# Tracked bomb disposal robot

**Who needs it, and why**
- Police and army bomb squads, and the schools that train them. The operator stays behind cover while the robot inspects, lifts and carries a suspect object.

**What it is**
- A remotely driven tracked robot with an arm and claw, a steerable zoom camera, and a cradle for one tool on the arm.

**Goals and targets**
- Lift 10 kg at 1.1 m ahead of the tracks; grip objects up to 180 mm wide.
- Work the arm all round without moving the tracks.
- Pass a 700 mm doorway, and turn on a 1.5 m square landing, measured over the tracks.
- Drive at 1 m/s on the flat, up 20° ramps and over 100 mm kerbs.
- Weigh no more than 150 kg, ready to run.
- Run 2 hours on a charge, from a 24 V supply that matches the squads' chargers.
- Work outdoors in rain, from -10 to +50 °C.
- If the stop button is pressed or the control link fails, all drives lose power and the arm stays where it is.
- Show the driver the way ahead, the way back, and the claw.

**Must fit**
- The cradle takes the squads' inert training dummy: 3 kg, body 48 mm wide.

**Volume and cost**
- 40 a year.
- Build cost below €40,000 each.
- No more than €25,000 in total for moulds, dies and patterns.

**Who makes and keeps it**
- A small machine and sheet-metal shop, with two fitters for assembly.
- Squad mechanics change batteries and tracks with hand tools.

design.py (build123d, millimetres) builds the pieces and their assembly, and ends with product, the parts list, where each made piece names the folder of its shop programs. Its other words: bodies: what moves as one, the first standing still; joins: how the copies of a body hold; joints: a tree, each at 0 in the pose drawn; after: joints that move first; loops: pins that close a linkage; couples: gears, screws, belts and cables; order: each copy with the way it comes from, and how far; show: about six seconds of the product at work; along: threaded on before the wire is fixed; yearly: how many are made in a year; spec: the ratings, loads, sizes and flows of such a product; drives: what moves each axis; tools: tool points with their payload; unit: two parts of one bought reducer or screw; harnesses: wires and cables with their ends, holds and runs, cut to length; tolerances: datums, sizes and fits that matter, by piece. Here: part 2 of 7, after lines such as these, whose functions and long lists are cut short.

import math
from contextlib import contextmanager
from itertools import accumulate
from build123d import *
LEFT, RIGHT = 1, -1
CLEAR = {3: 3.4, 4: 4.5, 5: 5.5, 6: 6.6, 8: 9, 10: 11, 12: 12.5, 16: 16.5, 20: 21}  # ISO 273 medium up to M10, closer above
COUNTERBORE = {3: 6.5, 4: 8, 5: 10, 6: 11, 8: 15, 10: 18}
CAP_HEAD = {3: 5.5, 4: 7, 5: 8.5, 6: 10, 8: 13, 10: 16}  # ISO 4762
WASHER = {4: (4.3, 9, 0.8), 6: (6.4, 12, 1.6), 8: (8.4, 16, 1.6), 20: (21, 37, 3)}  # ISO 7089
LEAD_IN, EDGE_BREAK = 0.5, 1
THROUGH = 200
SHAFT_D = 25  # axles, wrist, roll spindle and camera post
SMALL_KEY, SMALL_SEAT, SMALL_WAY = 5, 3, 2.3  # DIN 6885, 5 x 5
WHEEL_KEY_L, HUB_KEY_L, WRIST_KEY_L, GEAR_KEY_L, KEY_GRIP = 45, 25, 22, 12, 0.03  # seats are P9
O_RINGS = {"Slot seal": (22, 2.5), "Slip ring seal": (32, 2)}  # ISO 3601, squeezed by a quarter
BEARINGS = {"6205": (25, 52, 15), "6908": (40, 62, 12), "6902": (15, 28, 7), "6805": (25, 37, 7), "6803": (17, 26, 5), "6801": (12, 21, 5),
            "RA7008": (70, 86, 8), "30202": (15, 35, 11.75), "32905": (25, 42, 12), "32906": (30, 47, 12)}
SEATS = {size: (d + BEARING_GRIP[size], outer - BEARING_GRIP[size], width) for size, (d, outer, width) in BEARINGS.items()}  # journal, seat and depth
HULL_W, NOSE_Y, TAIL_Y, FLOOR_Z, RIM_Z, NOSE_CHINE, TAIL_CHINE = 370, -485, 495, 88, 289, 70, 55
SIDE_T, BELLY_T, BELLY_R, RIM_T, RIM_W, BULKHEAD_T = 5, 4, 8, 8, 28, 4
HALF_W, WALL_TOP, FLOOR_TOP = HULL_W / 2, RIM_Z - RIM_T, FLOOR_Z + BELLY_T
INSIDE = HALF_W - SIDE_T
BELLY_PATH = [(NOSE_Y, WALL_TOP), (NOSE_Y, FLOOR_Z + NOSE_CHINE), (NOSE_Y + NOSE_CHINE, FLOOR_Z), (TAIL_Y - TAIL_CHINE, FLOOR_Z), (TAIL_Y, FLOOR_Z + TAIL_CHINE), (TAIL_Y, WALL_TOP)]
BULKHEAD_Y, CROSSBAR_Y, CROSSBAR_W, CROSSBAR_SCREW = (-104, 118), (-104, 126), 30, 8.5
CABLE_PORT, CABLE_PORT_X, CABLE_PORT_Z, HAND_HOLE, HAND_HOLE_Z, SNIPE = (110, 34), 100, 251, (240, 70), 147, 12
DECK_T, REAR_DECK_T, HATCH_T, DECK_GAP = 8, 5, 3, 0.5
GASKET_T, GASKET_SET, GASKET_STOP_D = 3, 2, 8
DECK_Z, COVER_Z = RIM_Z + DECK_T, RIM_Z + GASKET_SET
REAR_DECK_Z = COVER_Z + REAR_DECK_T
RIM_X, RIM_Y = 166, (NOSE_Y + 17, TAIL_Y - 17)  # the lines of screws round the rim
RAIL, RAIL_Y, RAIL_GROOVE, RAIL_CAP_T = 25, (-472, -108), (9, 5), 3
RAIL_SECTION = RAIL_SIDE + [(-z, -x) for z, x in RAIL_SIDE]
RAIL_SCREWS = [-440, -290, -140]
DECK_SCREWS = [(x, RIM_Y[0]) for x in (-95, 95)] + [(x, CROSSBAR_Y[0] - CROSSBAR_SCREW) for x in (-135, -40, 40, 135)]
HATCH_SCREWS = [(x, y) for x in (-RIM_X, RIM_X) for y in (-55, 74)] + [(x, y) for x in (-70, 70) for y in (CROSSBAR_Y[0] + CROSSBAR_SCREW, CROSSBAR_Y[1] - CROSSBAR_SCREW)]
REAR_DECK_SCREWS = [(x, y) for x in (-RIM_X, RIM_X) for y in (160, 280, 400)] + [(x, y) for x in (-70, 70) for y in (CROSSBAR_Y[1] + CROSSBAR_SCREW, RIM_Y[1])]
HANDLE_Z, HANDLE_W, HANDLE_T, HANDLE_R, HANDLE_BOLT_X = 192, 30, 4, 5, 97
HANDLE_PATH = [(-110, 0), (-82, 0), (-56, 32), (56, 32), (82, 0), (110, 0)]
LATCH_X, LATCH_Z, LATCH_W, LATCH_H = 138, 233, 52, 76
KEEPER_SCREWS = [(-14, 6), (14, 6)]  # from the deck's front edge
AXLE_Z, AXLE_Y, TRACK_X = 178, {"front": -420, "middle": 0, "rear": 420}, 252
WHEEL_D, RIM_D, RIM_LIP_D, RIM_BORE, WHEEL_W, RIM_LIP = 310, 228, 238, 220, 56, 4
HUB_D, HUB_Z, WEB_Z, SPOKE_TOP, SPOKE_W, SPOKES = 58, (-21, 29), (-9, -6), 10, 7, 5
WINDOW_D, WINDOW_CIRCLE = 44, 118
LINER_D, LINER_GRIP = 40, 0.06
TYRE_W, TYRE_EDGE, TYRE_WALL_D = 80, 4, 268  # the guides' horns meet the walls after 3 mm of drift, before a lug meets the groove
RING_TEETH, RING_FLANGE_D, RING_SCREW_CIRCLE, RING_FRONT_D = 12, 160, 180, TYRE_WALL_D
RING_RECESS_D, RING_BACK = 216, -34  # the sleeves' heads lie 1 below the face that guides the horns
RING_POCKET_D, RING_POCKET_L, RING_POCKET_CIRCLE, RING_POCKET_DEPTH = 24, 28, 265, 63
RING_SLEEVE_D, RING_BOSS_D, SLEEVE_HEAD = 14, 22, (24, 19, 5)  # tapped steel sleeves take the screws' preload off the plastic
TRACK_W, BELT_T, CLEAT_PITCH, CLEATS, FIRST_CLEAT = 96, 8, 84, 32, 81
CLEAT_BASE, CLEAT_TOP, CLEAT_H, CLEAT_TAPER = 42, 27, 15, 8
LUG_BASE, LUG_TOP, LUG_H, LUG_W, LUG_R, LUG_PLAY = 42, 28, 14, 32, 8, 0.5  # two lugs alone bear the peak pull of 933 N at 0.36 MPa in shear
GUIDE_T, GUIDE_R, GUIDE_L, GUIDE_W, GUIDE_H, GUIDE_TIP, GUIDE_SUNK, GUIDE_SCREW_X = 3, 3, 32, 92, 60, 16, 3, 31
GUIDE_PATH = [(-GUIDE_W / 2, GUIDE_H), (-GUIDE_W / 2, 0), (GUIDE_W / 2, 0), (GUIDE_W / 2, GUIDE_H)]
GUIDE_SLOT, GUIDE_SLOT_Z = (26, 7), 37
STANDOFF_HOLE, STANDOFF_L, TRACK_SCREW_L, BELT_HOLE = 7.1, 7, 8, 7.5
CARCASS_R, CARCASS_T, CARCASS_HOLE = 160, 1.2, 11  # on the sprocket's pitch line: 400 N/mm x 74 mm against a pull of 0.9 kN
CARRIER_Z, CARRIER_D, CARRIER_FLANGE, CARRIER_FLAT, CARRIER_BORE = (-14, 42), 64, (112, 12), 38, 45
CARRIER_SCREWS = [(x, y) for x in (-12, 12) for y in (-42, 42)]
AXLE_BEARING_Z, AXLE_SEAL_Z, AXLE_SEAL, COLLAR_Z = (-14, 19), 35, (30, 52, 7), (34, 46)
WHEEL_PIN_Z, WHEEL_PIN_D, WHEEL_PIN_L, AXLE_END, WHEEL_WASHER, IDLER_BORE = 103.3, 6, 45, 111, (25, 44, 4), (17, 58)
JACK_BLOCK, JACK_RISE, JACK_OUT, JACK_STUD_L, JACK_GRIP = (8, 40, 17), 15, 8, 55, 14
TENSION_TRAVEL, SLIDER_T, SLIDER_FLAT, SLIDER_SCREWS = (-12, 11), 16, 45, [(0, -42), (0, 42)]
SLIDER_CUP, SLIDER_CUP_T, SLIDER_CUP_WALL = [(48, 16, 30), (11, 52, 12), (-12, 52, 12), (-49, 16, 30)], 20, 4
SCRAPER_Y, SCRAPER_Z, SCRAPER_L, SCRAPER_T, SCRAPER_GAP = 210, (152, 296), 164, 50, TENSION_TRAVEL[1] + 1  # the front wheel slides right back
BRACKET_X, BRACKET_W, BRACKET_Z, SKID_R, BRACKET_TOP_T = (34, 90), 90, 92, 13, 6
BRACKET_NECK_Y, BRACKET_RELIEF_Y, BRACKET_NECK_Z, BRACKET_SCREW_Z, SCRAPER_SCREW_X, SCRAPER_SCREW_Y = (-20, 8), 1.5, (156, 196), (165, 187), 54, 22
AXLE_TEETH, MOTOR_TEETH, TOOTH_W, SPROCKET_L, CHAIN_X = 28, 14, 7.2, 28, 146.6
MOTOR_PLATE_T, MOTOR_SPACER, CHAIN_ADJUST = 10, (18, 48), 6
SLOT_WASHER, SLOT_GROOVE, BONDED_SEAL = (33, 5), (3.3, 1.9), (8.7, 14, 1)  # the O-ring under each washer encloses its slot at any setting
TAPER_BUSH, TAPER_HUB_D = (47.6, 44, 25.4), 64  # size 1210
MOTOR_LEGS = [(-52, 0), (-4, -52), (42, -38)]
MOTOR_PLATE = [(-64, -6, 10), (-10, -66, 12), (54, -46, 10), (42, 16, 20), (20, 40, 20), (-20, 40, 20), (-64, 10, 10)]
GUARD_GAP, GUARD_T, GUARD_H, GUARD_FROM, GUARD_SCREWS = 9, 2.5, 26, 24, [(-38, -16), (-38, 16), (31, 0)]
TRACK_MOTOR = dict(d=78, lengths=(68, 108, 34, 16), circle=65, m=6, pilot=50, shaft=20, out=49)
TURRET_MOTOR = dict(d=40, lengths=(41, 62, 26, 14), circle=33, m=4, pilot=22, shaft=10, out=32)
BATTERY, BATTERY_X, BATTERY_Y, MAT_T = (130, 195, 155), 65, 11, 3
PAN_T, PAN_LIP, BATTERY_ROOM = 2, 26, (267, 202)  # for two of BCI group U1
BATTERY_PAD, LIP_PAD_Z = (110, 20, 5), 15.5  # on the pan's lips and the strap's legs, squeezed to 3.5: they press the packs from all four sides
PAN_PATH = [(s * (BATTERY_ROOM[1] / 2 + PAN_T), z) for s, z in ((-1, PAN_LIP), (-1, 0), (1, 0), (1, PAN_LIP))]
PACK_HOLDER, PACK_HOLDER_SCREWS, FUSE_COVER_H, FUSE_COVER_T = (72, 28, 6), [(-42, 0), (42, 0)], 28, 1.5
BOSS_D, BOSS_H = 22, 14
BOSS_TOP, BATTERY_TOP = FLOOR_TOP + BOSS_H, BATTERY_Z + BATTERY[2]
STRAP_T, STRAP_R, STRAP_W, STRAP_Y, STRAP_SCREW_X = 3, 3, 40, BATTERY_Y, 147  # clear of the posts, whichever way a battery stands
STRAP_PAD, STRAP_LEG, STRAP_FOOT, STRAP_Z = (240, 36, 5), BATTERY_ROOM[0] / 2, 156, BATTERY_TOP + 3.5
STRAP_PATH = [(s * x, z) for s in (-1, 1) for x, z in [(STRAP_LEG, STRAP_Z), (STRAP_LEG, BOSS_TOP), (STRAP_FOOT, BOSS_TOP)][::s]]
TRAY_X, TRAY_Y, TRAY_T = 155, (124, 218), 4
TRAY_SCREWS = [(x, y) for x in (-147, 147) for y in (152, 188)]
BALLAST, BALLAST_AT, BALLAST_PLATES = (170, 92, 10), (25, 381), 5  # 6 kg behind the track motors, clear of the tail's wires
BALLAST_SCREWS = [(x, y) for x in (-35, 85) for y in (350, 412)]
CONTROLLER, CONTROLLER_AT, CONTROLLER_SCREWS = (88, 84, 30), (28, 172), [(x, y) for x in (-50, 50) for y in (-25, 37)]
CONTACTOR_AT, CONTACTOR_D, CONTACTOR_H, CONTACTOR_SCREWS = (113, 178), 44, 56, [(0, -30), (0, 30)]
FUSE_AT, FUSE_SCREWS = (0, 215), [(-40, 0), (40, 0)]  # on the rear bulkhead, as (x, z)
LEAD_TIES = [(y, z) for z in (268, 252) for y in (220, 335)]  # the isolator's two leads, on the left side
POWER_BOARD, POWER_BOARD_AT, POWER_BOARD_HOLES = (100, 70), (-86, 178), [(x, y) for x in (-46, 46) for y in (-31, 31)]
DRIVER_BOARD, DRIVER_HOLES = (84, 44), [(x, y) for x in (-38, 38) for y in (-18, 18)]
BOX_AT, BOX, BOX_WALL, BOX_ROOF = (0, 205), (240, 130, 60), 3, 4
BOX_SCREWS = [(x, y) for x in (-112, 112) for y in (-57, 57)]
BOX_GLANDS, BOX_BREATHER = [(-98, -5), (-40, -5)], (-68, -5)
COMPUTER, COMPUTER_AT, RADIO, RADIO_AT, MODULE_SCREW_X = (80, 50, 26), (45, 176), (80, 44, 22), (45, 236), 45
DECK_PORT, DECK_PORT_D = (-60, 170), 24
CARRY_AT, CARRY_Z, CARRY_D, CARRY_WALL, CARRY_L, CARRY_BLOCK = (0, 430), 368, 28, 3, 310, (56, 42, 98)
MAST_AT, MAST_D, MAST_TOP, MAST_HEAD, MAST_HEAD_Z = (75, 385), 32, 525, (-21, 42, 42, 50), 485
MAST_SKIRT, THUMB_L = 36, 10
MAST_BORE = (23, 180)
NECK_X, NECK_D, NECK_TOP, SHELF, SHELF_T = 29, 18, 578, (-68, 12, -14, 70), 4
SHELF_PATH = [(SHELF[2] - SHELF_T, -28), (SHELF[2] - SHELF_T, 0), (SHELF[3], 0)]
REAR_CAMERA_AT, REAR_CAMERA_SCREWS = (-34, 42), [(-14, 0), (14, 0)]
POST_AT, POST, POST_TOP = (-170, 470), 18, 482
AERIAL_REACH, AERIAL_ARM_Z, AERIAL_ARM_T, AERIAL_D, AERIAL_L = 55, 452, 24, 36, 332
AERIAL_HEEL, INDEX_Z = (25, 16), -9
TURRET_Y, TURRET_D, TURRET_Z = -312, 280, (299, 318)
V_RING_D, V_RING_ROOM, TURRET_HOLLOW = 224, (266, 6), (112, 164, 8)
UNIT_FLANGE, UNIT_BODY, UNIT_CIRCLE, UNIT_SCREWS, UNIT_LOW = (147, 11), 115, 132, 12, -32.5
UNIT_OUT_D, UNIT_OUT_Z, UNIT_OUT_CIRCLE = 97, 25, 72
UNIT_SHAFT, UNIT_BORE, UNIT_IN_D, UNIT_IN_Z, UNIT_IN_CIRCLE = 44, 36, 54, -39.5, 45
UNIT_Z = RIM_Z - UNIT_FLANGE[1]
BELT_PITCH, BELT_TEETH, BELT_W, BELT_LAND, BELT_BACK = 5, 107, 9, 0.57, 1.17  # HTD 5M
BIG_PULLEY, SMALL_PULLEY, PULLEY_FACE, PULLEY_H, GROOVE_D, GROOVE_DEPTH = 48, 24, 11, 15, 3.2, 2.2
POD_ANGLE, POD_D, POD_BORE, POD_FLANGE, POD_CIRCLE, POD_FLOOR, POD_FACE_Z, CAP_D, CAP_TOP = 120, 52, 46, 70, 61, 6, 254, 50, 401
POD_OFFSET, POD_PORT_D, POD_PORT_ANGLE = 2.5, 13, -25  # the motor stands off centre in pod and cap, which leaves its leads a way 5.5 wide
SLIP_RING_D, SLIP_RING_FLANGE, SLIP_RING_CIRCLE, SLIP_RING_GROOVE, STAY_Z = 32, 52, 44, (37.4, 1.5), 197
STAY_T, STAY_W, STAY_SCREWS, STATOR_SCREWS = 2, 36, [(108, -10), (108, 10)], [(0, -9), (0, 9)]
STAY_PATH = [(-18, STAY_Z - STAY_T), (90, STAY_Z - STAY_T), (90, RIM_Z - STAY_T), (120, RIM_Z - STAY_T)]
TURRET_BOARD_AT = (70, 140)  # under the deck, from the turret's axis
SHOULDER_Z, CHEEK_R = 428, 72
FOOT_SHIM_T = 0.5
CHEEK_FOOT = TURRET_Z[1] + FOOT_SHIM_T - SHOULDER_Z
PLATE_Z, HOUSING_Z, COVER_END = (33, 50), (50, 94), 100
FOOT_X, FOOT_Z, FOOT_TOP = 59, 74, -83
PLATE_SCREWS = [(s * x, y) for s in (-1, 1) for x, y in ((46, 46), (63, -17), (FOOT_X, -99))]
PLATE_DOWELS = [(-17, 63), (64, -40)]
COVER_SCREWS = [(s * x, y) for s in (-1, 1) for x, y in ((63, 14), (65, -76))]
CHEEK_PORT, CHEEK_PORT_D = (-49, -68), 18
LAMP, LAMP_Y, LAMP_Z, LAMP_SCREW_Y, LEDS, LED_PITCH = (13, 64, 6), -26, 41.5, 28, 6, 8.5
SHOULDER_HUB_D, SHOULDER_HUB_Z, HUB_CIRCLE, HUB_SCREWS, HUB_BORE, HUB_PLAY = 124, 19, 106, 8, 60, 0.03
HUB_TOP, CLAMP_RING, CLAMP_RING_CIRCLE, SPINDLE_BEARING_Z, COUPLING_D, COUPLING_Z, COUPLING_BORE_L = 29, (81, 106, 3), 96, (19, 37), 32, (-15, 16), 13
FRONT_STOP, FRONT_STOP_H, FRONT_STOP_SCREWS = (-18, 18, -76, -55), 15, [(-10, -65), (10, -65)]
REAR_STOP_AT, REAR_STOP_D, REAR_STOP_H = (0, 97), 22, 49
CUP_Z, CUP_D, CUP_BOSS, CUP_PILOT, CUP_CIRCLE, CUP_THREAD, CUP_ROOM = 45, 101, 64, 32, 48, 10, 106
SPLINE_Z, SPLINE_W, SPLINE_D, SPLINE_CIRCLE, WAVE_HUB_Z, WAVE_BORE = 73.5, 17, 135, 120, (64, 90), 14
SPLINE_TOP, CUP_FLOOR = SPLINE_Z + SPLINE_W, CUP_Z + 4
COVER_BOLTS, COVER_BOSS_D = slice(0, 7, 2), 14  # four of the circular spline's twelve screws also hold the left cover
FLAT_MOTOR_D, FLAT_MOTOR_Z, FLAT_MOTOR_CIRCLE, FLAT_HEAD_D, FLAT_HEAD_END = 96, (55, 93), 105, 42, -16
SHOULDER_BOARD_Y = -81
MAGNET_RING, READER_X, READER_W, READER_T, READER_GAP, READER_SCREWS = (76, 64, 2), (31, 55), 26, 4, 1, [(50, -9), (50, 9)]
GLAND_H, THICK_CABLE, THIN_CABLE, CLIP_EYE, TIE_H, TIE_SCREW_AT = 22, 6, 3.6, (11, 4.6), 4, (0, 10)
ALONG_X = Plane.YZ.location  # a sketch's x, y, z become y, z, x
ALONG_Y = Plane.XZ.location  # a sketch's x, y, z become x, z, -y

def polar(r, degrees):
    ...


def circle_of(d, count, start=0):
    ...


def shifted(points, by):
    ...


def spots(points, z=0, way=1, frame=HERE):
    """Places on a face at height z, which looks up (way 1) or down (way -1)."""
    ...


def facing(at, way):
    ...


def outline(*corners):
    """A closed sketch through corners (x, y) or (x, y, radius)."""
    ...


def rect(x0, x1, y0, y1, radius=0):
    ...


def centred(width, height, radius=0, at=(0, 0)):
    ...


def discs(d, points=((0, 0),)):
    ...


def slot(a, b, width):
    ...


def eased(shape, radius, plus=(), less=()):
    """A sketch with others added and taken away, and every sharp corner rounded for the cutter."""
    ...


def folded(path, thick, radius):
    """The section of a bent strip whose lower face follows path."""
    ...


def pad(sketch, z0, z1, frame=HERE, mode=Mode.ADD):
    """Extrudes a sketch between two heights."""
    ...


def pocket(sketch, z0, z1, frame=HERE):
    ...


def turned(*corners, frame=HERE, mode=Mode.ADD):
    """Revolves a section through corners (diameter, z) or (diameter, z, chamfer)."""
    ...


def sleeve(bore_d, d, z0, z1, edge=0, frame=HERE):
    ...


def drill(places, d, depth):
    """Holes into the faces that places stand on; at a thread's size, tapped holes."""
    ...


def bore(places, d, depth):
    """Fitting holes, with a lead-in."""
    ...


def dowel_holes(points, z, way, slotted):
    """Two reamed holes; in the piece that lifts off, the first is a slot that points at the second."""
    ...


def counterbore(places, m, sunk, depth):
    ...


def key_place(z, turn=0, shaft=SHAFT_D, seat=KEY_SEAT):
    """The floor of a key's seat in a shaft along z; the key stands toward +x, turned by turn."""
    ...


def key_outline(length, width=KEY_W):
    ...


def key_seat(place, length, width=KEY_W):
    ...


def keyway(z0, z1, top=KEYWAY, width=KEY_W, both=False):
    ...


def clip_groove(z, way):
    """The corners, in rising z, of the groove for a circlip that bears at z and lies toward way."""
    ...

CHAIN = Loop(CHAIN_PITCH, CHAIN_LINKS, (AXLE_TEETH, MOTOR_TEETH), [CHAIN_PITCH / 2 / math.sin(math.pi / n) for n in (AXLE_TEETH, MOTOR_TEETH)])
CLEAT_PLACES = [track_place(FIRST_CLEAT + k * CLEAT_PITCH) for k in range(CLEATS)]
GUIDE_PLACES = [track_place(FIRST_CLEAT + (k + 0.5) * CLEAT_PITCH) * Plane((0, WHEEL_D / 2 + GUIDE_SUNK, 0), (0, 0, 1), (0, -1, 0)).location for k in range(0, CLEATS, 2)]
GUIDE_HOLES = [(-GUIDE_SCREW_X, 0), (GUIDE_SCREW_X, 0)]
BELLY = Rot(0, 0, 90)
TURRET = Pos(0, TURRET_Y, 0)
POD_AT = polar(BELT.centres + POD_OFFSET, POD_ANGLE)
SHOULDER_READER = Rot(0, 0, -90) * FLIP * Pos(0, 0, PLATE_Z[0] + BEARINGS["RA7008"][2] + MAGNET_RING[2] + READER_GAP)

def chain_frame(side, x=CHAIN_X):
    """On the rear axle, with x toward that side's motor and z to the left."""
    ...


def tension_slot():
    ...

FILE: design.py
def hull_side(side):
    corners = [(*p, BELLY_R + BELLY_T) if 0 < k < 5 else p for k, p in enumerate(BELLY_PATH)]
    motor = ALONG_X.inverse() * chain_frame(side, 0) * Pos(CHAIN.centres, 0)
    front = (AXLE_Y["front"], AXLE_Z)
    with BuildPart() as plate:
        pad(outline(*corners), 0, SIDE_T)
        for axle in [(AXLE_Y["middle"], AXLE_Z), (AXLE_Y["rear"], AXLE_Z)]:
            drill(spots([axle], SIDE_T), CARRIER_D + 0.4, SIDE_T)
            drill(spots(shifted(CARRIER_SCREWS, axle), SIDE_T), CLEAR[8], SIDE_T)
        pocket(tension_slot(), 0, SIDE_T, Pos(*front))
        drill(spots(shifted(SLIDER_SCREWS, front), SIDE_T), CLEAR[8], SIDE_T)
        for x, y in MOTOR_LEGS:
            pocket(slot((x - CHAIN_ADJUST / 2, side * y), (x + CHAIN_ADJUST / 2, side * y), CLEAR[8]), 0, SIDE_T, motor)
        drill(spots([(s * SCRAPER_Y + side * sum(BRACKET_NECK_Y) / 2, z) for s in (-1, 1) for z in BRACKET_SCREW_Z], SIDE_T), CLEAR[8], SIDE_T)
        if side == LEFT:
            drill(spots(shifted(LEAD_TIES, TIE_SCREW_AT[::-1]), SIDE_T), 4, SIDE_T)
    return plate.part


def make_left_hull_side():
    return hull_side(LEFT)


def make_right_hull_side():
    return hull_side(RIGHT)


def make_slider_cup():
    """Welded behind the front axle's slot: it keeps the hull tight, and holds the clamp screws' threads."""
    with BuildPart() as cup:
        pad(outline(*SLIDER_CUP, *[(x, -y, r) for x, y, r in SLIDER_CUP[::-1]]), -SLIDER_CUP_T, 0)
        pocket(tension_slot(), SLIDER_CUP_WALL - SLIDER_CUP_T, 0)
        drill(spots(SLIDER_SCREWS), 8, SLIDER_CUP_T - 3)
    return cup.part


def make_bulkhead():
    half = [(INSIDE - SNIPE, FLOOR_TOP), (INSIDE, FLOOR_TOP + SNIPE), (INSIDE, WALL_TOP - SNIPE), (INSIDE - SNIPE, WALL_TOP)]
    with BuildPart() as wall:
        pad(outline(*half, *[(-x, z) for x, z in half[::-1]]), -BULKHEAD_T / 2, BULKHEAD_T / 2)
        for side in (-1, 1):
            pocket(centred(*CABLE_PORT, 12, (side * CABLE_PORT_X, CABLE_PORT_Z)), -BULKHEAD_T, BULKHEAD_T)
        pocket(centred(*HAND_HOLE, 20, (0, HAND_HOLE_Z)), -BULKHEAD_T, BULKHEAD_T)  # with the batteries out, a hand reaches the next bay
        drill(spots(shifted(FUSE_SCREWS, FUSE_AT), BULKHEAD_T / 2), 4, BULKHEAD_T)
    return wall.part


def bay(k):
    """The opening in the rim over the front, battery or rear bay."""
    ends = [NOSE_Y + RIM_W, *[y + s * CROSSBAR_W / 2 for y in CROSSBAR_Y for s in (-1, 1)], TAIL_Y - RIM_W]
    return rect(RIM_W - HALF_W, HALF_W - RIM_W, ends[2 * k], ends[2 * k + 1], 8)


def lid(k):
    ends = [NOSE_Y, *[y + s * DECK_GAP for y in CROSSBAR_Y for s in (-1, 1)], TAIL_Y]
    return rect(-HALF_W, HALF_W, ends[2 * k], ends[2 * k + 1], 2)


def make_rim():
    with BuildPart() as rim:
        pad(rect(-HALF_W, HALF_W, NOSE_Y, TAIL_Y), 0, RIM_T)
        for k in range(3):
            pocket(bay(k), 0, RIM_T)
        drill(spots(DECK_SCREWS + [(s * RIM_X, y) for s in (-1, 1) for y in RAIL_SCREWS], RIM_T), 6, RIM_T)
        drill(spots(HATCH_SCREWS + REAR_DECK_SCREWS, RIM_T), 5, RIM_T)
    return rim.part


def make_front_deck():
    with BuildPart() as deck:
        pad(lid(0), 0, DECK_T)
        drill(spots(DECK_SCREWS + [(s * RIM_X, y) for s in (-1, 1) for y in RAIL_SCREWS], DECK_T), CLEAR[6], DECK_T)
        drill(spots([p for s in (-1, 1) for p in shifted(KEEPER_SCREWS, (s * LATCH_X, NOSE_Y))], DECK_T), 4, DECK_T)
        for points, d in [
            ([(0, 0)], UNIT_BODY + 0.4),
            (circle_of(UNIT_CIRCLE, UNIT_SCREWS), 5),
            ([(x, y) for x in (-FOOT_Z, FOOT_Z) for y in (-FOOT_X, FOOT_X)], COUNTERBORE[10]),  # a driver reaches the cheeks' screws
            ([POD_AT], POD_BORE + 1),
            (shifted(circle_of(POD_CIRCLE, 4, POD_ANGLE + 45), POD_AT), CLEAR[6]),  # oversize, to tension the belt
            (STAY_SCREWS, 4),
            (shifted(DRIVER_HOLES, TURRET_BOARD_AT), 3),
        ]:
            drill(spots(points, DECK_T, frame=TURRET), d, DECK_T)
    return deck.part


def gasket(k, screws):
    with BuildPart() as seal:
        pad(lid(k), 0, GASKET_T)
        pocket(bay(k), 0, GASKET_T)
        drill(spots(screws, GASKET_T), GASKET_STOP_D, GASKET_T)
    return seal.part


def make_hatch_gasket():
    return gasket(1, HATCH_SCREWS)


def make_deck_gasket():
    return gasket(2, REAR_DECK_SCREWS)


def make_battery_hatch():
    with BuildPart() as hatch:
        pad(lid(1), 0, HATCH_T)
        drill(spots(HATCH_SCREWS, HATCH_T), CLEAR[5], HATCH_T)
    return hatch.part


CARRY_SCREWS = [(-16, 0), (16, 0)]
MODULE_SCREWS = [(-MODULE_SCREW_X, 0), (MODULE_SCREW_X, 0)]


def make_rear_deck():
    with BuildPart() as deck:
        pad(lid(2), 0, REAR_DECK_T)
        for points, d in [
            (REAR_DECK_SCREWS + shifted(BOX_SCREWS, BOX_AT), CLEAR[5]),
            (shifted(CARRY_SCREWS, CARRY_AT) + [MAST_AT], CLEAR[8]),
            (shifted(MODULE_SCREWS, COMPUTER_AT) + shifted(MODULE_SCREWS, RADIO_AT), 4),
            ([DECK_PORT], DECK_PORT_D),
        ]:
            drill(spots(points, REAR_DECK_T), d, REAR_DECK_T)
        with Locations(*spots([POST_AT], 0, -1)):
            CounterSinkHole(CLEAR[6] / 2, 13.44 / 2, counter_sink_angle=90)  # ISO 10642, M6
    return deck.part


def make_deck_rail():
    with BuildPart() as rail:
        pad(outline(*RAIL_SECTION), *RAIL_Y, Plane.ZX.location)
        counterbore(spots([(0, y) for y in RAIL_SCREWS], RAIL / 2), 6, 5, RAIL)
        drill([facing((0, RAIL_Y[0], 0), (0, -1, 0))], 6, 17)
    return rail.part


def make_rail_cap():
    with BuildPart() as cap:
        pad(centred(RAIL, RAIL - 1, 1.5), 0, RAIL_CAP_T)
        drill(spots([(0, 0)], RAIL_CAP_T), CLEAR[6], RAIL_CAP_T)
    return cap.part


def make_nose_handle():
    with BuildPart() as handle:
        pad(folded(HANDLE_PATH, HANDLE_T, HANDLE_R), -HANDLE_W / 2, HANDLE_W / 2, ALONG_Y)
        drill(spots([(-HANDLE_BOLT_X, 0), (HANDLE_BOLT_X, 0)], HANDLE_T), CLEAR[8], HANDLE_T)
    return handle.part


def make_ballast_plate():
    with BuildPart() as plate:
        pad(centred(*BALLAST[:2], 6, BALLAST_AT), 0, BALLAST[2])
        drill(spots(BALLAST_SCREWS, BALLAST[2]), 7.5, BALLAST[2])
    return plate.part


def make_floor_boss():
    with BuildPart() as boss:
        turned((0, 0), (BOSS_D, 0), (BOSS_D, BOSS_H, LEAD_IN), (0, BOSS_H))
        drill(spots([(0, 0)], BOSS_H), 6, BOSS_H)
    return boss.part


def make_battery_pan():
    with BuildPart() as pan:
        pad(folded(PAN_PATH, PAN_T, PAN_T), -BATTERY[0] + 4, BATTERY[0] - 4, ALONG_Y)
    return pan.part


def make_battery_mat():
    with BuildPart() as mat:
        pad(centred(2 * BATTERY[0] - 8, BATTERY[1] - 6, 10), 0, MAT_T)
    return mat.part


def make_battery_strap():
    with BuildPart() as strap:
        pad(folded(STRAP_PATH, STRAP_T, STRAP_R), -STRAP_W / 2, STRAP_W / 2, ALONG_Y)
        drill(spots([(-STRAP_SCREW_X, 0), (STRAP_SCREW_X, 0)], BOSS_TOP + STRAP_T), 7.5, STRAP_T)
        drill(spots(PACK_HOLDER_SCREWS, STRAP_Z + STRAP_T), 4, STRAP_T)
    return strap.part


def make_strap_pad():
    with BuildPart() as strip:
        pad(centred(*STRAP_PAD[:2], 4), 0, STRAP_PAD[2])
    return strip.part


def make_battery_pad():
    with BuildPart() as strip:
        pad(centred(*BATTERY_PAD[:2], 4), 0, BATTERY_PAD[2])
    return strip.part


def make_electronics_tray():
    with BuildPart() as tray:
        pad(rect(-TRAY_X, TRAY_X, *TRAY_Y, 8), 0, TRAY_T)
        drill(spots(TRAY_SCREWS, TRAY_T), 7.5, TRAY_T)
        drill(spots(shifted(CONTROLLER_SCREWS, CONTROLLER_AT) + shifted(CONTACTOR_SCREWS, CONTACTOR_AT), TRAY_T), 4, TRAY_T)
        drill(spots(shifted(POWER_BOARD_HOLES, POWER_BOARD_AT), TRAY_T), 3, TRAY_T)
    return tray.part


# ======== Running gear ========


def carrier_blank(flange_t):
    (inner, outer), flange, (_, seat, width) = CARRIER_Z, CARRIER_FLANGE[0], SEATS["6205"]
    with BuildPart() as carrier:
        turned((seat, inner, LEAD_IN), (CARRIER_D, inner, 1), (CARRIER_D, 0), (flange, 0, LEAD_IN), (flange, flange_t, 1), (CARRIER_D, flange_t), (CARRIER_D, outer, 1),
               (seat, outer, 1), (seat, AXLE_BEARING_Z[1]), (CARRIER_BORE, AXLE_BEARING_Z[1]), (CARRIER_BORE, inner + width), (seat, inner + width))
    return carrier.part


def make_axle_carrier():
    flange, flange_t = CARRIER_FLANGE
    with BuildPart() as carrier:
        add(carrier_blank(flange_t))
        for way in (-1, 1):
            pocket(rect(way * CARRIER_FLAT, way * flange, -flange, flange), 0, flange_t)
        drill(spots(CARRIER_SCREWS, flange_t), 8, flange_t)
    return carrier.part


def make_sliding_carrier():
    """x runs aft; it is tapped for the stud of either side."""
    with BuildPart() as carrier:
        add(carrier_blank(SLIDER_T))
        pocket(rect(-THROUGH, -SLIDER_FLAT, -THROUGH, THROUGH), 0, SLIDER_T)
        for x, y in SLIDER_SCREWS:
            pocket(slot(*[(x - slide, y) for slide in TENSION_TRAVEL], CLEAR[8]), 0, SLIDER_T)
        drill([facing((-SLIDER_FLAT, s * JACK_RISE, JACK_OUT), (-1, 0, 0)) for s in (-1, 1)], 8, JACK_GRIP + 4)
    return carrier.part


WHEEL_KEY_Z = TRACK_X - HALF_W + sum(HUB_Z) / 2
SPROCKET_Z = CARRIER_Z[0] - SPROCKET_L
SPROCKET_KEY_Z = SPROCKET_Z + TAPER_BUSH[2] / 2
WHEEL_KEYS = [key_place(WHEEL_KEY_Z, turn) for turn in (0, 180)]


def axle(driven):
    inner_end = (SPROCKET_Z if driven else CARRIER_Z[0]) - 5
    with BuildPart() as shaft:
        turned((0, inner_end), (SHAFT_D, inner_end, 1), *clip_groove(CARRIER_Z[0], -1), (SHAFT_D, COLLAR_Z[0]), (AXLE_SEAL[0], COLLAR_Z[0], LEAD_IN), (AXLE_SEAL[0], COLLAR_Z[1], LEAD_IN),
               (SHAFT_D - 0.04, COLLAR_Z[1]), (SHAFT_D - 0.04, AXLE_END, 1.5), (0, AXLE_END))
        for place in WHEEL_KEYS[:1 + driven]:
            key_seat(place, WHEEL_KEY_L)
        if driven:
            key_seat(key_place(SPROCKET_KEY_Z), HUB_KEY_L)
        else:
            drill(spots([(0, 0)], inner_end, -1), *IDLER_BORE)
        drill([facing((SHAFT_D / 2, 0, WHEEL_PIN_Z), (1, 0, 0))], WHEEL_PIN_D + 0.2, SHAFT_D)
    return shaft.part


def make_idler_axle():
    return axle(False)


def make_drive_axle():
    return axle(True)


RING_BOLTS = circle_of(RING_SCREW_CIRCLE, SPOKES, 180 / SPOKES)


def road_wheel(bore_d):
    half, between = WHEEL_W / 2, 180 / SPOKES
    spokes = [slot((0, 0), polar(RIM_D, 360 * k / SPOKES), SPOKE_W) for k in range(SPOKES)]
    with BuildPart() as wheel:
        turned((bore_d, HUB_Z[0], LEAD_IN), (HUB_D, HUB_Z[0]), (HUB_D, WEB_Z[0]), (RIM_BORE, WEB_Z[0]), (RIM_BORE, -half, LEAD_IN), (RIM_D, -half, 1), (RIM_D, half),
               (RIM_LIP_D, half), (RIM_LIP_D, half + RIM_LIP, 2), (RIM_BORE, half + RIM_LIP, 3), (RIM_BORE, SPOKE_TOP), (HUB_D, SPOKE_TOP), (HUB_D, HUB_Z[1], 3), (bore_d, HUB_Z[1], LEAD_IN))
        pocket(eased(discs(RIM_BORE - 2), 9, less=[discs(HUB_D + 2), *spokes]), WEB_Z[1], SPOKE_TOP)
        pocket(discs(WINDOW_D, circle_of(WINDOW_CIRCLE, SPOKES, between)), *WEB_Z)
    return wheel.part


def make_wheel():
    with BuildPart() as wheel:
        add(road_wheel(SHAFT_D))
        keyway(*HUB_Z)
    return wheel.part


def make_drive_wheel():
    with BuildPart() as wheel:
        add(road_wheel(LINER_D))
        drill(spots(RING_BOLTS, WEB_Z[1]), CLEAR[8], WEB_Z[1] - WEB_Z[0])
    return wheel.part


def make_hub_liner():
    with BuildPart() as liner:
        sleeve(SHAFT_D, LINER_D + LINER_GRIP, *HUB_Z, LEAD_IN)
        keyway(*HUB_Z, both=True)
    return liner.part


def lug_outline(play=0):
    r = WHEEL_D / 2
    return outline((-LUG_BASE / 2 - play, r + 1), (-LUG_TOP / 2 - play, r - LUG_H - play, LUG_R + play), (LUG_TOP / 2 + play, r - LUG_H - play, LUG_R + play), (LUG_BASE / 2 + play, r + 1))


def make_sprocket_ring():
    """Takes the tyre's place on a rear wheel; its notches drive the track's lugs, and its faces guide the horns."""
    half, face = WHEEL_W / 2, TYRE_W / 2
    with BuildPart() as ring:
        turned((RING_FLANGE_D, RING_BACK), (RING_RECESS_D, RING_BACK), (RING_RECESS_D, -face), (WHEEL_D, -face), (WHEEL_D, face), (RING_FRONT_D, face), (RING_FRONT_D, half - 1),
               (RIM_D + 1, half - 1, 1), (RIM_D + 1, -half), (RING_FLANGE_D, -half))
        for k in range(RING_TEETH):
            pocket(lug_outline(LUG_PLAY), -face, face, Rot(0, 0, 360 * k / RING_TEETH - 90))
            pocket(key_outline(RING_POCKET_L, RING_POCKET_D), -face, RING_POCKET_DEPTH - face, Rot(0, 0, 360 * (k + 0.5) / RING_TEETH) * Pos(0, RING_POCKET_CIRCLE / 2))
        pad(discs(RING_BOSS_D, RING_BOLTS), -half, WEB_Z[0])
        drill(spots(RING_BOLTS, WEB_Z[0]), RING_SLEEVE_D, WEB_Z[0] - RING_BACK)
    return ring.part


def make_ring_sleeve():
    """Its head holds the sprocket ring; its end seats on the wheel's web."""
    (d, flats, thick), length = SLEEVE_HEAD, WEB_Z[0] - RING_BACK
    with BuildPart() as nut:
        turned((0, -thick), (d, -thick), (d, 0), (RING_SLEEVE_D, 0), (RING_SLEEVE_D, length, LEAD_IN), (0, length))
        for turn in (0, 180):
            pocket(rect(flats / 2, d, -d, d), -thick, 0, Rot(0, 0, turn))
        drill(spots([(0, 0)], length), 8, 22)
    return nut.part


def track_band(inner, outer):
    with BuildSketch() as sketch:
        SlotCenterToCenter(AXLE_Y["rear"] - AXLE_Y["front"], 2 * outer)
        SlotCenterToCenter(AXLE_Y["rear"] - AXLE_Y["front"], 2 * inner, mode=Mode.SUBTRACT)
    return sketch.sketch


def make_track_carcass():
    with BuildPart() as carcass:
        pad(track_band(CARCASS_R, CARCASS_R + CARCASS_T), -TRACK_W / 2, TRACK_W / 2)
        drill([hole for place in GUIDE_PLACES for hole in spots(GUIDE_HOLES, frame=place)], CARCASS_HOLE, BELT_T)
    return carcass.part


def make_track(holes=True, carcass=True):
    inner, outer = WHEEL_D / 2, WHEEL_D / 2 + BELT_T
    top, half = outer + CLEAT_H, TRACK_W / 2
    with BuildPart() as cleat:
        pad(outline((-CLEAT_BASE / 2, outer - 2), (CLEAT_BASE / 2, outer - 2), (CLEAT_TOP / 2, top, 3), (-CLEAT_TOP / 2, top, 3)), -half, half)
        pad(outline((outer - 2, 1 - half), (top, CLEAT_TAPER - half), (top, half - CLEAT_TAPER), (outer - 2, half - 1)), -CLEAT_BASE, CLEAT_BASE, ALONG_X, Mode.INTERSECT)
    with BuildPart() as lug:
        pad(lug_outline(), -LUG_W / 2, LUG_W / 2)
    with BuildPart() as recess:
        pad(centred(TRACK_W + 2, GUIDE_L + 1), 0, 2 * GUIDE_SUNK)
        if holes:
            pad(discs(BELT_HOLE, GUIDE_HOLES), -BELT_T, 1)
    with BuildPart() as track:
        pad(track_band(inner, outer), -half, half)
        with Locations(*CLEAT_PLACES):
            add([cleat.part, lug.part])
        with Locations(*GUIDE_PLACES):
            add(recess.part, mode=Mode.SUBTRACT)
        if carcass:
            add(make_track_carcass(), mode=Mode.SUBTRACT)
    return track.part


def make_track_guide():
    root = 2 * (GUIDE_T + GUIDE_R)
    with BuildPart() as guide:
        pad(folded(GUIDE_PATH, GUIDE_T, GUIDE_R), -GUIDE_L / 2, GUIDE_L / 2, ALONG_Y)
        horn = [(GUIDE_L / 2, 0), (GUIDE_L / 2, root), (GUIDE_TIP / 2, GUIDE_H, 7)]
        pad(outline(*horn, *[(-y, *rest) for y, *rest in horn[::-1]]), -GUIDE_W, GUIDE_W, ALONG_X, Mode.INTERSECT)
        reach = (GUIDE_SLOT[0] - GUIDE_SLOT[1]) / 2
        pocket(slot((0, GUIDE_SLOT_Z - reach), (0, GUIDE_SLOT_Z + reach), GUIDE_SLOT[1]), -GUIDE_W, GUIDE_W, ALONG_X)
        drill(spots(GUIDE_HOLES, GUIDE_T), STANDOFF_HOLE, GUIDE_T)
    return guide.part


def make_jack_block():
    """y runs out from the hull's side."""
    thick, length, height = JACK_BLOCK
    with BuildPart() as block:
        pad(outline((-length / 2, 0), (length / 2, 0), (length / 4, height, 4), (-length / 4, height, 4)), 0, thick)
        drill(spots([(0, JACK_OUT)], thick), CLEAR[8], thick)
    return block.part


BRACKET_SCREWS = [facing((0, sum(BRACKET_NECK_Y) / 2, z - SCRAPER_Z[0]), (-1, 0, 0)) for z in BRACKET_SCREW_Z]
SCRAPER_SCREWS = [(SCRAPER_SCREW_X, s * SCRAPER_SCREW_Y) for s in (-1, 1)]


def make_scraper_bracket():
    """x runs out from the hull's side; the scraper stands on z = 0."""
    (inner, outer), half, sole, back = BRACKET_X, BRACKET_W / 2, BRACKET_Z - SCRAPER_Z[0], TRACK_X - HALF_W - SCRAPER_T / 2 - 0.5
    low, top = [z - SCRAPER_Z[0] for z in BRACKET_NECK_Z]
    with BuildPart() as bracket:
        foot = outline((-half, 0, 2), (-half, sole, SKID_R), (half, sole, SKID_R), (half, 0, 2))
        pad(foot, inner, outer, ALONG_X)
        pad(outline((-half, -2), (half - 2, -2), (half - 2, 0), (BRACKET_NECK_Y[1], 0, 11), (BRACKET_NECK_Y[1], top), (BRACKET_NECK_Y[0], top)), inner, back, ALONG_X)
        pad(rect(*BRACKET_NECK_Y, low, top), 0, inner, ALONG_X)
        pocket(rect(BRACKET_RELIEF_Y, half, low, top), 0, SLOT_WASHER[1] + 1, ALONG_X)  # room for the left drive's slot washer
        pocket(rect(3 - half, half - 3, sole + 4, -BRACKET_TOP_T, 11), inner, outer - 3, ALONG_X)
        drill(BRACKET_SCREWS, 8, 20)
        counterbore(spots(SCRAPER_SCREWS, sole, -1), 8, 10, -sole)
    return bracket.part


def make_scraper():
    """Fills the gap between two wheels; the origin lies on the line of their axles."""
    low, high, half = SCRAPER_Z[0] - AXLE_Z, SCRAPER_Z[1] - AXLE_Z, SCRAPER_T / 2
    with BuildPart() as scraper:
        pad(eased(rect(-SCRAPER_L / 2, SCRAPER_L / 2, low, high), 3, less=[discs(WHEEL_D + 2 * SCRAPER_GAP, [(-SCRAPER_Y, 0), (SCRAPER_Y, 0)])]), -half, half)
        pocket(outline((-33, 10, 11), (33, 10, 11), (58, high - 10, 11), (-58, high - 10, 11)), -half, half - 5)
        drill([facing((y, low, x + HALF_W - TRACK_X), (0, -1, 0)) for x, y in SCRAPER_SCREWS], 8, 25)
    return scraper.part

def make_motor_plate():
    with BuildPart() as plate:
        pad(outline(*MOTOR_PLATE), 0, MOTOR_PLATE_T)
        drill(spots([(0, 0)], MOTOR_PLATE_T), TRACK_MOTOR["pilot"] + 0.4, MOTOR_PLATE_T)
        drill(spots(circle_of(TRACK_MOTOR["circle"], 4, 45), MOTOR_PLATE_T), CLEAR[6], MOTOR_PLATE_T)
        drill(spots(MOTOR_LEGS, MOTOR_PLATE_T), 8, MOTOR_PLATE_T)
        drill(spots(GUARD_SCREWS, MOTOR_PLATE_T), 4, MOTOR_PLATE_T)
    return plate.part


def make_chain_guard():
    """Stands on the motor plate, round the motor's sprocket and both runs; it is open toward the axle."""
    axle = Pos(-CHAIN.centres, 0)
    with BuildPart() as guard:
        pad(CHAIN.band(GUARD_GAP + GUARD_T), 0, GUARD_H, axle)
        pocket(CHAIN.band(GUARD_GAP), GUARD_T, GUARD_H, axle)
        pocket(rect(-THROUGH, GUARD_FROM, -THROUGH, THROUGH), 0, GUARD_H, axle)
        pocket(discs(TRACK_MOTOR["pilot"] - 6), 0, GUARD_T)
        pocket(discs(CAP_HEAD[6] + 1, circle_of(TRACK_MOTOR["circle"], 4, 45)), 0, GUARD_H)
        bore(spots(MOTOR_LEGS[:1], GUARD_T), MOTOR_SPACER[0] - 0.1, GUARD_T)  # keeps this spacer on while the drive goes in
        drill(spots(GUARD_SCREWS, GUARD_T), CLEAR[4], GUARD_T)
    return guard.part


def make_motor_spacer():
    with BuildPart() as spacer:
        sleeve(CLEAR[8], MOTOR_SPACER[0], 0, MOTOR_SPACER[1])
    return spacer.part


def make_slot_washer():
    """Slides with a drive's bolt, and shuts its slot in the hull's side."""
    (d, thick), (width, depth), inner = SLOT_WASHER, SLOT_GROOVE, O_RINGS["Slot seal"][0]
    with BuildPart() as washer:
        turned((WASHER[8][0], 0), (inner, 0), (inner, depth), (inner + 2 * width, depth), (inner + 2 * width, 0), (d, 0), (d, thick, 1), (WASHER[8][0], thick))
    return washer.part


# ======== Rear deck ========


def make_radio_box():
    length, width, height = BOX
    with BuildPart() as box:
        pad(centred(length, width, 8), 0, height)
        pocket(eased(centred(length - 2 * BOX_WALL, width - 2 * BOX_WALL), 11, less=[discs(20, BOX_SCREWS)]), 0, height - BOX_ROOF)
        drill(spots(BOX_SCREWS, 0, -1), 5, 14)
        drill(spots(BOX_GLANDS, height), 12, BOX_ROOF)  # M12 x 1.5
        drill(spots([BOX_BREATHER], height), 6, BOX_ROOF)
    return box.part


CARRY_HEIGHT = CARRY_Z - REAR_DECK_Z


def make_carry_block():
    width, depth, height = CARRY_BLOCK
    with BuildPart() as block:
        pad(outline((-depth / 2, 0), (depth / 2, 0), (depth / 2, height, 16), (-depth / 2, height, 16)), -width / 2, width / 2)
        bore(spots([(0, CARRY_HEIGHT)], width / 2), CARRY_D + 0.2, width)
        drill([facing((0, 0, x), (0, -1, 0)) for x, _ in CARRY_SCREWS], 8, 20)
        drill([facing((0, height, 0), (0, 1, 0))], 6, height - CARRY_HEIGHT)
    return block.part


def make_carry_bar():
    with BuildPart() as bar:
        sleeve(CARRY_D - 2 * CARRY_WALL, CARRY_D, -CARRY_L / 2, CARRY_L / 2)
    return bar.part


def make_mast():
    with BuildPart() as mast:
        sleeve(0, MAST_D, 0, MAST_TOP - REAR_DECK_Z)
        drill(spots([(0, 0)], 0, -1), 8, 20)
        drill(spots([(0, 0)], MAST_TOP - REAR_DECK_Z), *MAST_BORE)
    return mast.part


THUMB_SCREW = facing((-MAST_D / 2 - THUMB_L, 0, -22), (-1, 0, 0))
MAST_SCREW = facing((0, -MAST_D / 2 - 6, 34), (0, -1, 0))


def make_mast_head():
    x0, x1, width, height = MAST_HEAD
    with BuildPart() as head:
        pad(rect(x0 - 3, x1 + 4, -width / 2, width / 2, 6), 0, height)
        pad(rect(x0 - 3, NECK_X - NECK_D / 2 - 1, -width / 2, width / 2, 6), -MAST_SKIRT, 0)
        bore(spots([(0, 0)], -MAST_SKIRT, -1), MAST_D + 0.2, MAST_TOP - MAST_HEAD_Z + MAST_SKIRT)
        bore(spots([(NECK_X, 0)], height), NECK_D + 0.2, height)
        drill([THUMB_SCREW], 6, -x0)
        drill([MAST_SCREW], 4, -x0)
        drill([facing((x1 + 4, 0, height / 2), (1, 0, 0))], 6, x1 - NECK_X)
    return head.part


def make_mast_neck():
    with BuildPart() as neck:
        sleeve(0, NECK_D, 0, NECK_TOP - MAST_HEAD_Z)
        drill(spots([(0, 0)], NECK_TOP - MAST_HEAD_Z), 6, 17)
    return neck.part


def make_camera_shelf():
    """x runs aft; the front edge is folded down."""
    across = BELLY.inverse()
    with BuildPart() as shelf:
        pad(folded(SHELF_PATH, SHELF_T, SHELF_T), *SHELF[:2], ALONG_Y)
        pad(rect(*SHELF[:2], -THROUGH, SHELF[3], 8), -THROUGH, THROUGH, across, Mode.INTERSECT)
        pad(rect(*SHELF[:2], SHELF_PATH[0][1], THROUGH, 8), -THROUGH, THROUGH, across * ALONG_Y, Mode.INTERSECT)
        drill(spots([(0, 0)], SHELF_T), CLEAR[6], SHELF_T)
        drill(spots(shifted(REAR_CAMERA_SCREWS, REAR_CAMERA_AT), SHELF_T, frame=across), CLEAR[4], SHELF_T)
    return shelf.part


def make_antenna_post():
    with BuildPart() as post:
        pad(centred(POST, POST), 0, POST_TOP - REAR_DECK_Z)
        drill(spots([(0, 0)], 0, -1), 6, 18)
        drill([facing((POST / 2, 0, AERIAL_ARM_Z + AERIAL_ARM_T / 2 - REAR_DECK_Z), (1, 0, 0))], CLEAR[6], POST)
        drill([facing((POST / 2, 0, AERIAL_ARM_Z + INDEX_Z - REAR_DECK_Z), (1, 0, 0))], 5.3, POST)
    return post.part


INDEX_SCREW = facing((AERIAL_REACH - POST / 2 - AERIAL_HEEL[0], 0, INDEX_Z), (-1, 0, 0))


def make_antenna_arm():
    """The antenna stands on the origin. A wing screw draws the arm's end against the post; the tip of the screw in its heel keeps it from turning."""
    end = AERIAL_REACH - POST / 2
    with BuildPart() as arm:
        pad(eased(discs(34), 4, plus=[rect(0, end, -11, 11)]), -AERIAL_HEEL[1], AERIAL_ARM_T)
        pocket(rect(-THROUGH, end - AERIAL_HEEL[0], -THROUGH, THROUGH), -AERIAL_HEEL[1], 0)
        drill(spots([(0, 0)], AERIAL_ARM_T), 16, AERIAL_ARM_T)
        drill([facing((end, 0, AERIAL_ARM_T / 2), (1, 0, 0))], 6, 17)
        drill([INDEX_SCREW], 5, AERIAL_HEEL[0])
        drill([INDEX_SCREW], CLEAR[5], 12)
    return arm.part


# ======== Turret and shoulder ========


def make_turret_plate():
    thick, pilot = TURRET_Z[1] - TURRET_Z[0], UNIT_Z + UNIT_OUT_Z - TURRET_Z[0]
    groove, depth = SLIP_RING_GROOVE
    with BuildPart() as plate:
        turned((SLIP_RING_D + 0.4, thick - depth), (groove, thick - depth), (groove, thick),
               (TURRET_D, thick, 1.5), (TURRET_D, 0), (V_RING_ROOM[0], 0), (V_RING_ROOM[0], V_RING_ROOM[1]), (V_RING_D, V_RING_ROOM[1]), (V_RING_D, 0, 1),
               (TURRET_HOLLOW[1], 0), (TURRET_HOLLOW[1], TURRET_HOLLOW[2]), (TURRET_HOLLOW[0], TURRET_HOLLOW[2]), (TURRET_HOLLOW[0], 0), (UNIT_OUT_D, 0, LEAD_IN), (UNIT_OUT_D, pilot), (UNIT_SHAFT + 4, pilot), (UNIT_SHAFT + 4, pilot + 2), (SLIP_RING_D + 0.4, pilot + 2))
        counterbore(spots(circle_of(UNIT_OUT_CIRCLE, UNIT_SCREWS), thick), 5, 8, thick)
        counterbore(spots([(x, y) for x in (-FOOT_Z, FOOT_Z) for y in (-FOOT_X, FOOT_X)], 0, -1), 10, 11, thick)
        drill(spots(circle_of(SLIP_RING_CIRCLE, 3), thick), 3, 10)
        drill(spots(FRONT_STOP_SCREWS, thick), CLEAR[5], thick)
        counterbore(spots([REAR_STOP_AT], 0, -1), 8, 9, thick)
    return plate.part


def make_front_stop():
    with BuildPart() as block:
        pad(rect(*FRONT_STOP, 2), 0, FRONT_STOP_H)
        drill(spots(FRONT_STOP_SCREWS, 0, -1), 5, 12)
    return block.part


def make_rear_stop():
    with BuildPart() as post:
        sleeve(0, REAR_STOP_D, 0, REAR_STOP_H, LEAD_IN)
        drill(spots([(0, 0)], 0, -1), 8, 20)
        drill(spots([(0, 0)], REAR_STOP_H), 6, 14)
    return post.part


def pulley_outline(teeth):
    tip = teeth * BELT_PITCH / 2 / math.pi - BELT_LAND
    with BuildSketch() as sketch:
        Circle(tip)
        with PolarLocations(tip - GROOVE_DEPTH + GROOVE_D, teeth):
            SlotOverall(2 * GROOVE_D, GROOVE_D, mode=Mode.SUBTRACT)
    return sketch.sketch


def make_turret_pulley():
    with BuildPart() as pulley:
        pad(pulley_outline(BIG_PULLEY), 0, PULLEY_FACE)
        pad(discs(UNIT_IN_D + 10), PULLEY_FACE, PULLEY_H + 2)
        bore(spots([(0, 0)], PULLEY_H + 2), UNIT_IN_D, 2)
        drill(spots([(0, 0)], PULLEY_H), UNIT_BORE, PULLEY_H)
        drill(spots(circle_of(UNIT_IN_CIRCLE, 6), PULLEY_H), CLEAR[4], PULLEY_H)
    return pulley.part


POD_MOTOR = Pos(-POD_OFFSET, 0)
POD_PORT = Rot(0, 0, POD_PORT_ANGLE) * facing((POD_D / 2, 0, 16), (1, 0, 0))


def make_motor_pod():
    """Hangs under the deck; the turret motor's face lies on z = 0."""
    top = RIM_Z - POD_FACE_Z
    with BuildPart() as pod:
        turned((0, -POD_FLOOR), (POD_D, -POD_FLOOR, 1), (POD_D, top - 8), (POD_FLANGE, top - 8, LEAD_IN), (POD_FLANGE, top, LEAD_IN), (POD_BORE, top, LEAD_IN), (POD_BORE, 0), (0, 0))
        bore([POD_MOTOR], TURRET_MOTOR["pilot"], POD_FLOOR)
        drill(spots(circle_of(TURRET_MOTOR["circle"], 4, 45), frame=POD_MOTOR), CLEAR[4], POD_FLOOR)
        drill(spots(circle_of(POD_CIRCLE, 4, 45), top), 4, 8)
        drill([POD_PORT], POD_PORT_D, POD_D / 4)
    return pod.part


def make_motor_cap():
    top = CAP_TOP - DECK_Z
    with BuildPart() as cap:
        turned((POD_BORE, 0, LEAD_IN), (POD_FLANGE, 0), (POD_FLANGE, 3, LEAD_IN), (CAP_D, 3), (CAP_D, top, 1.5), (0, top), (0, top - 3), (POD_BORE, top - 3))
        drill(spots(circle_of(POD_CIRCLE, 4, 45), 0, -1), CLEAR[4], 3)
    return cap.part


def make_slip_ring_stay():
    with BuildPart() as stay:
        pad(folded(STAY_PATH, STAY_T, STAY_T), -STAY_W / 2, STAY_W / 2, ALONG_Y)
        drill(spots(STAY_SCREWS, RIM_Z), CLEAR[5], STAY_T)
        drill(spots(STATOR_SCREWS, STAY_Z), CLEAR[3], STAY_T)
    return stay.part


def cheek_outline(inset=0):
    r = CHEEK_R - inset
    with BuildSketch() as sketch:
        with BuildLine():
            Polyline((-r, 0), (-r, CHEEK_FOOT + inset), (r, CHEEK_FOOT + inset), (r, 0))
            ThreePointArc((r, 0), (0, r), (-r, 0))
        make_face()
    return sketch.sketch


def lamp_place(side):
    """On a cheek plate's front edge: y up, z forward."""
    return Pos(-CHEEK_R, LAMP_Y, side * LAMP_Z) * Rot(0, -90, 0)


LAMP_SCREWS, LAMP_LEAD = [(0, -LAMP_SCREW_Y), (0, LAMP_SCREW_Y)], (0, -20)
CLAMP_RING_SCREWS = circle_of(CLAMP_RING_CIRCLE, 8, 22.5)
SPLINE_SCREWS = circle_of(SPLINE_CIRCLE, 12)


def cheek_plate(side):
    (inner, outer), (_, seat, width) = PLATE_Z, SEATS["RA7008"]
    with BuildPart() as plate:
        pad(cheek_outline(), side * inner, side * outer)
        chamfer(plate.faces().filter_by(Plane.XY).edges(), EDGE_BREAK)
        bore(spots([(0, 0)], side * inner, -side), seat, width)
        drill(spots([(0, 0)], side * outer, side), round(seat) - 5, outer - inner)
        drill(spots(CLAMP_RING_SCREWS, side * inner, -side), 3, 9)
        drill(spots([CHEEK_PORT], side * outer, side), CHEEK_PORT_D, outer - inner)
        pocket(slot(CHEEK_PORT, (-56, LAMP_Y + LAMP_LEAD[1]), 9), side * (LAMP_Z - 3), side * outer)  # the lamp's lead
        drill(spots([LAMP_LEAD], frame=lamp_place(side)), 4.5, 16)
        drill(spots(LAMP_SCREWS, frame=lamp_place(side)), 3, 9)
        counterbore(spots(PLATE_SCREWS, side * inner, -side), 5, 6, outer - inner)
        dowel_holes(PLATE_DOWELS, side * outer, side, False)
        if side == LEFT:
            drill(spots([(0, 0)], outer), CUP_ROOM, outer - CUP_Z + 1)
        else:
            pocket(rect(READER_X[0], READER_X[1] + 22, -READER_W / 2 - 2, READER_W / 2 + 2, 5), 0, outer, SHOULDER_READER)
            pocket(slot((0, 0), (-FLAT_MOTOR_D / 2 - 3, 0), 14), -1.5, outer, SHOULDER_READER)  # the arm's wires pass behind the motor
            drill(spots(READER_SCREWS, frame=SHOULDER_READER), 3, 7)
            drill(spots(circle_of(FLAT_MOTOR_CIRCLE, 4, 30), -outer, -1), 4, 12)
            drill(spots(shifted(DRIVER_HOLES, (0, SHOULDER_BOARD_Y)), -outer, -1), 3, 9)
    return plate.part


def make_left_cheek_plate():
    return cheek_plate(LEFT)


def make_right_cheek_plate():
    return cheek_plate(RIGHT)


def make_clamp_ring():
    """Its lip, z = 0, presses the halves of a crossed roller bearing's outer ring together."""
    bore_d, d, thick = CLAMP_RING
    lip = BEARINGS["RA7008"][1] - 0.5
    with BuildPart() as ring:
        turned((bore_d, 0), (lip, 0), (lip + 1, 0.1), (d, 0.1, LEAD_IN), (d, thick), (bore_d, thick))
        with Locations(*spots(CLAMP_RING_SCREWS, thick)):
            CounterSinkHole(CLEAR[3] / 2, 6.72 / 2, counter_sink_angle=90)  # ISO 10642, M3
    return ring.part


def cheek_housing(side):
    inner, outer = HOUSING_Z
    with BuildPart() as housing:
        pad(cheek_outline(), side * inner, side * outer)
        if side == LEFT:
            bore(spots([(0, 0)], outer), SPLINE_D, outer - SPLINE_Z)
            drill(spots([(0, 0)], outer), CUP_ROOM, outer - inner)
            drill(spots(SPLINE_SCREWS, SPLINE_Z), 6, 19)
            pocket(rect(-46, 46, CHEEK_FOOT + 6, -74, 9), inner + 4, outer)
        else:
            wall, foot = FLAT_MOTOR_D / 2 + 10.5, FOOT_X - 12
            pocket(eased(discs(2 * wall), 5.5, plus=[rect(-wall, wall, FOOT_TOP, 0), rect(-foot, foot, CHEEK_FOOT + 4, 0)]), -inner, -outer)
        drill(spots(PLATE_SCREWS, side * inner, -side), 5, 13)
        dowel_holes(PLATE_DOWELS, side * inner, -side, True)
        drill(spots([p for p in COVER_SCREWS if side == RIGHT or p[1] < 0], side * outer, side), 4, 13)
        drill([facing((x, CHEEK_FOOT, side * FOOT_Z), (0, -1, 0)) for x in (-FOOT_X, FOOT_X)], 10, 23)
    return housing.part


def make_reducer_housing():
    return cheek_housing(LEFT)


def make_shoulder_motor_housing():
    return cheek_housing(RIGHT)


COVER_T = COVER_END - HOUSING_Z[1]


def cheek_cover(lands, screws):
    with BuildPart() as cover:
        pad(cheek_outline(0.3), 0, COVER_T)
        chamfer(cover.faces().sort_by(Axis.Z)[-1].edges(), 2.5)
        pocket(eased(discs(SPLINE_CIRCLE + 11), 3, less=[lands]), 0, 3)
        drill(spots(screws, COVER_T), CLEAR[4], COVER_T)
    return cover.part


def make_shoulder_cover():
    return cheek_cover(discs(11, COVER_SCREWS[::2]), COVER_SCREWS)


def make_reducer_cover():
    """Its rim lies on the housing, and its four bosses on the circular spline."""
    bolts, seat = SPLINE_SCREWS[COVER_BOLTS], SPLINE_TOP - HOUSING_Z[1]
    with BuildPart() as cover:
        add(cheek_cover(discs(COVER_BOSS_D + 4, bolts), COVER_SCREWS[1::2]))
        pad(discs(COVER_BOSS_D, bolts), seat, 0)
        counterbore(spots(bolts, COVER_T), 6, COVER_T - 1, COVER_T - seat)
    return cover.part


def make_foot_shim():
    """y runs outward from the middle."""
    with BuildPart() as shim:
        pad(rect(-CHEEK_R, CHEEK_R, PLATE_Z[0], HOUSING_Z[1], 2), 0, FOOT_SHIM_T)
        drill(spots([(-FOOT_X, FOOT_Z), (FOOT_X, FOOT_Z)], FOOT_SHIM_T), CLEAR[10], FOOT_SHIM_T)
    return shim.part


def shoulder_hub(nose):
    journal, _, width = SEATS["RA7008"]
    with BuildPart() as hub:
        turned((SHOULDER_HUB_D - HUB_PLAY, SHOULDER_HUB_Z, LEAD_IN), (SHOULDER_HUB_D - HUB_PLAY, HUB_TOP), (journal + 5, HUB_TOP), (journal + 5, PLATE_Z[0]), (journal, PLATE_Z[0]),
               (journal, PLATE_Z[0] + width, LEAD_IN), *nose)
        counterbore(spots(circle_of(HUB_CIRCLE, HUB_SCREWS, 22.5), HUB_TOP), 6, 6, HUB_TOP - SHOULDER_HUB_Z)
    return hub.part


JOURNAL_END = PLATE_Z[0] + BEARINGS["RA7008"][2]


def make_drive_hub():
    (_, seat, width), (inner, outer) = SEATS["6902"], SPINDLE_BEARING_Z
    with BuildPart() as hub:
        add(shoulder_hub([(CUP_BOSS, JOURNAL_END), (CUP_BOSS, CUP_Z), (CUP_PILOT - 0.03, CUP_Z), (CUP_PILOT - 0.03, CUP_Z + 4, LEAD_IN), (seat, CUP_Z + 4, LEAD_IN), (seat, outer),
                          (24, outer), (24, inner + width), (seat, inner + width), (seat, inner, LEAD_IN)]))
        drill(spots(circle_of(CUP_CIRCLE, 8), CUP_Z), CUP_THREAD, CUP_Z - SHOULDER_HUB_Z)
    return hub.part


INPUT_SHAFT_Z = (COUPLING_Z[1] - COUPLING_BORE_L, WAVE_HUB_Z[1] - 0.5)
INPUT_KEYS = [key_place(z, shaft=WAVE_BORE, seat=SMALL_SEAT) for z in (COUPLING_Z[1] - GEAR_KEY_L / 2 + 0.5, sum(WAVE_HUB_Z) / 2 - 4)]
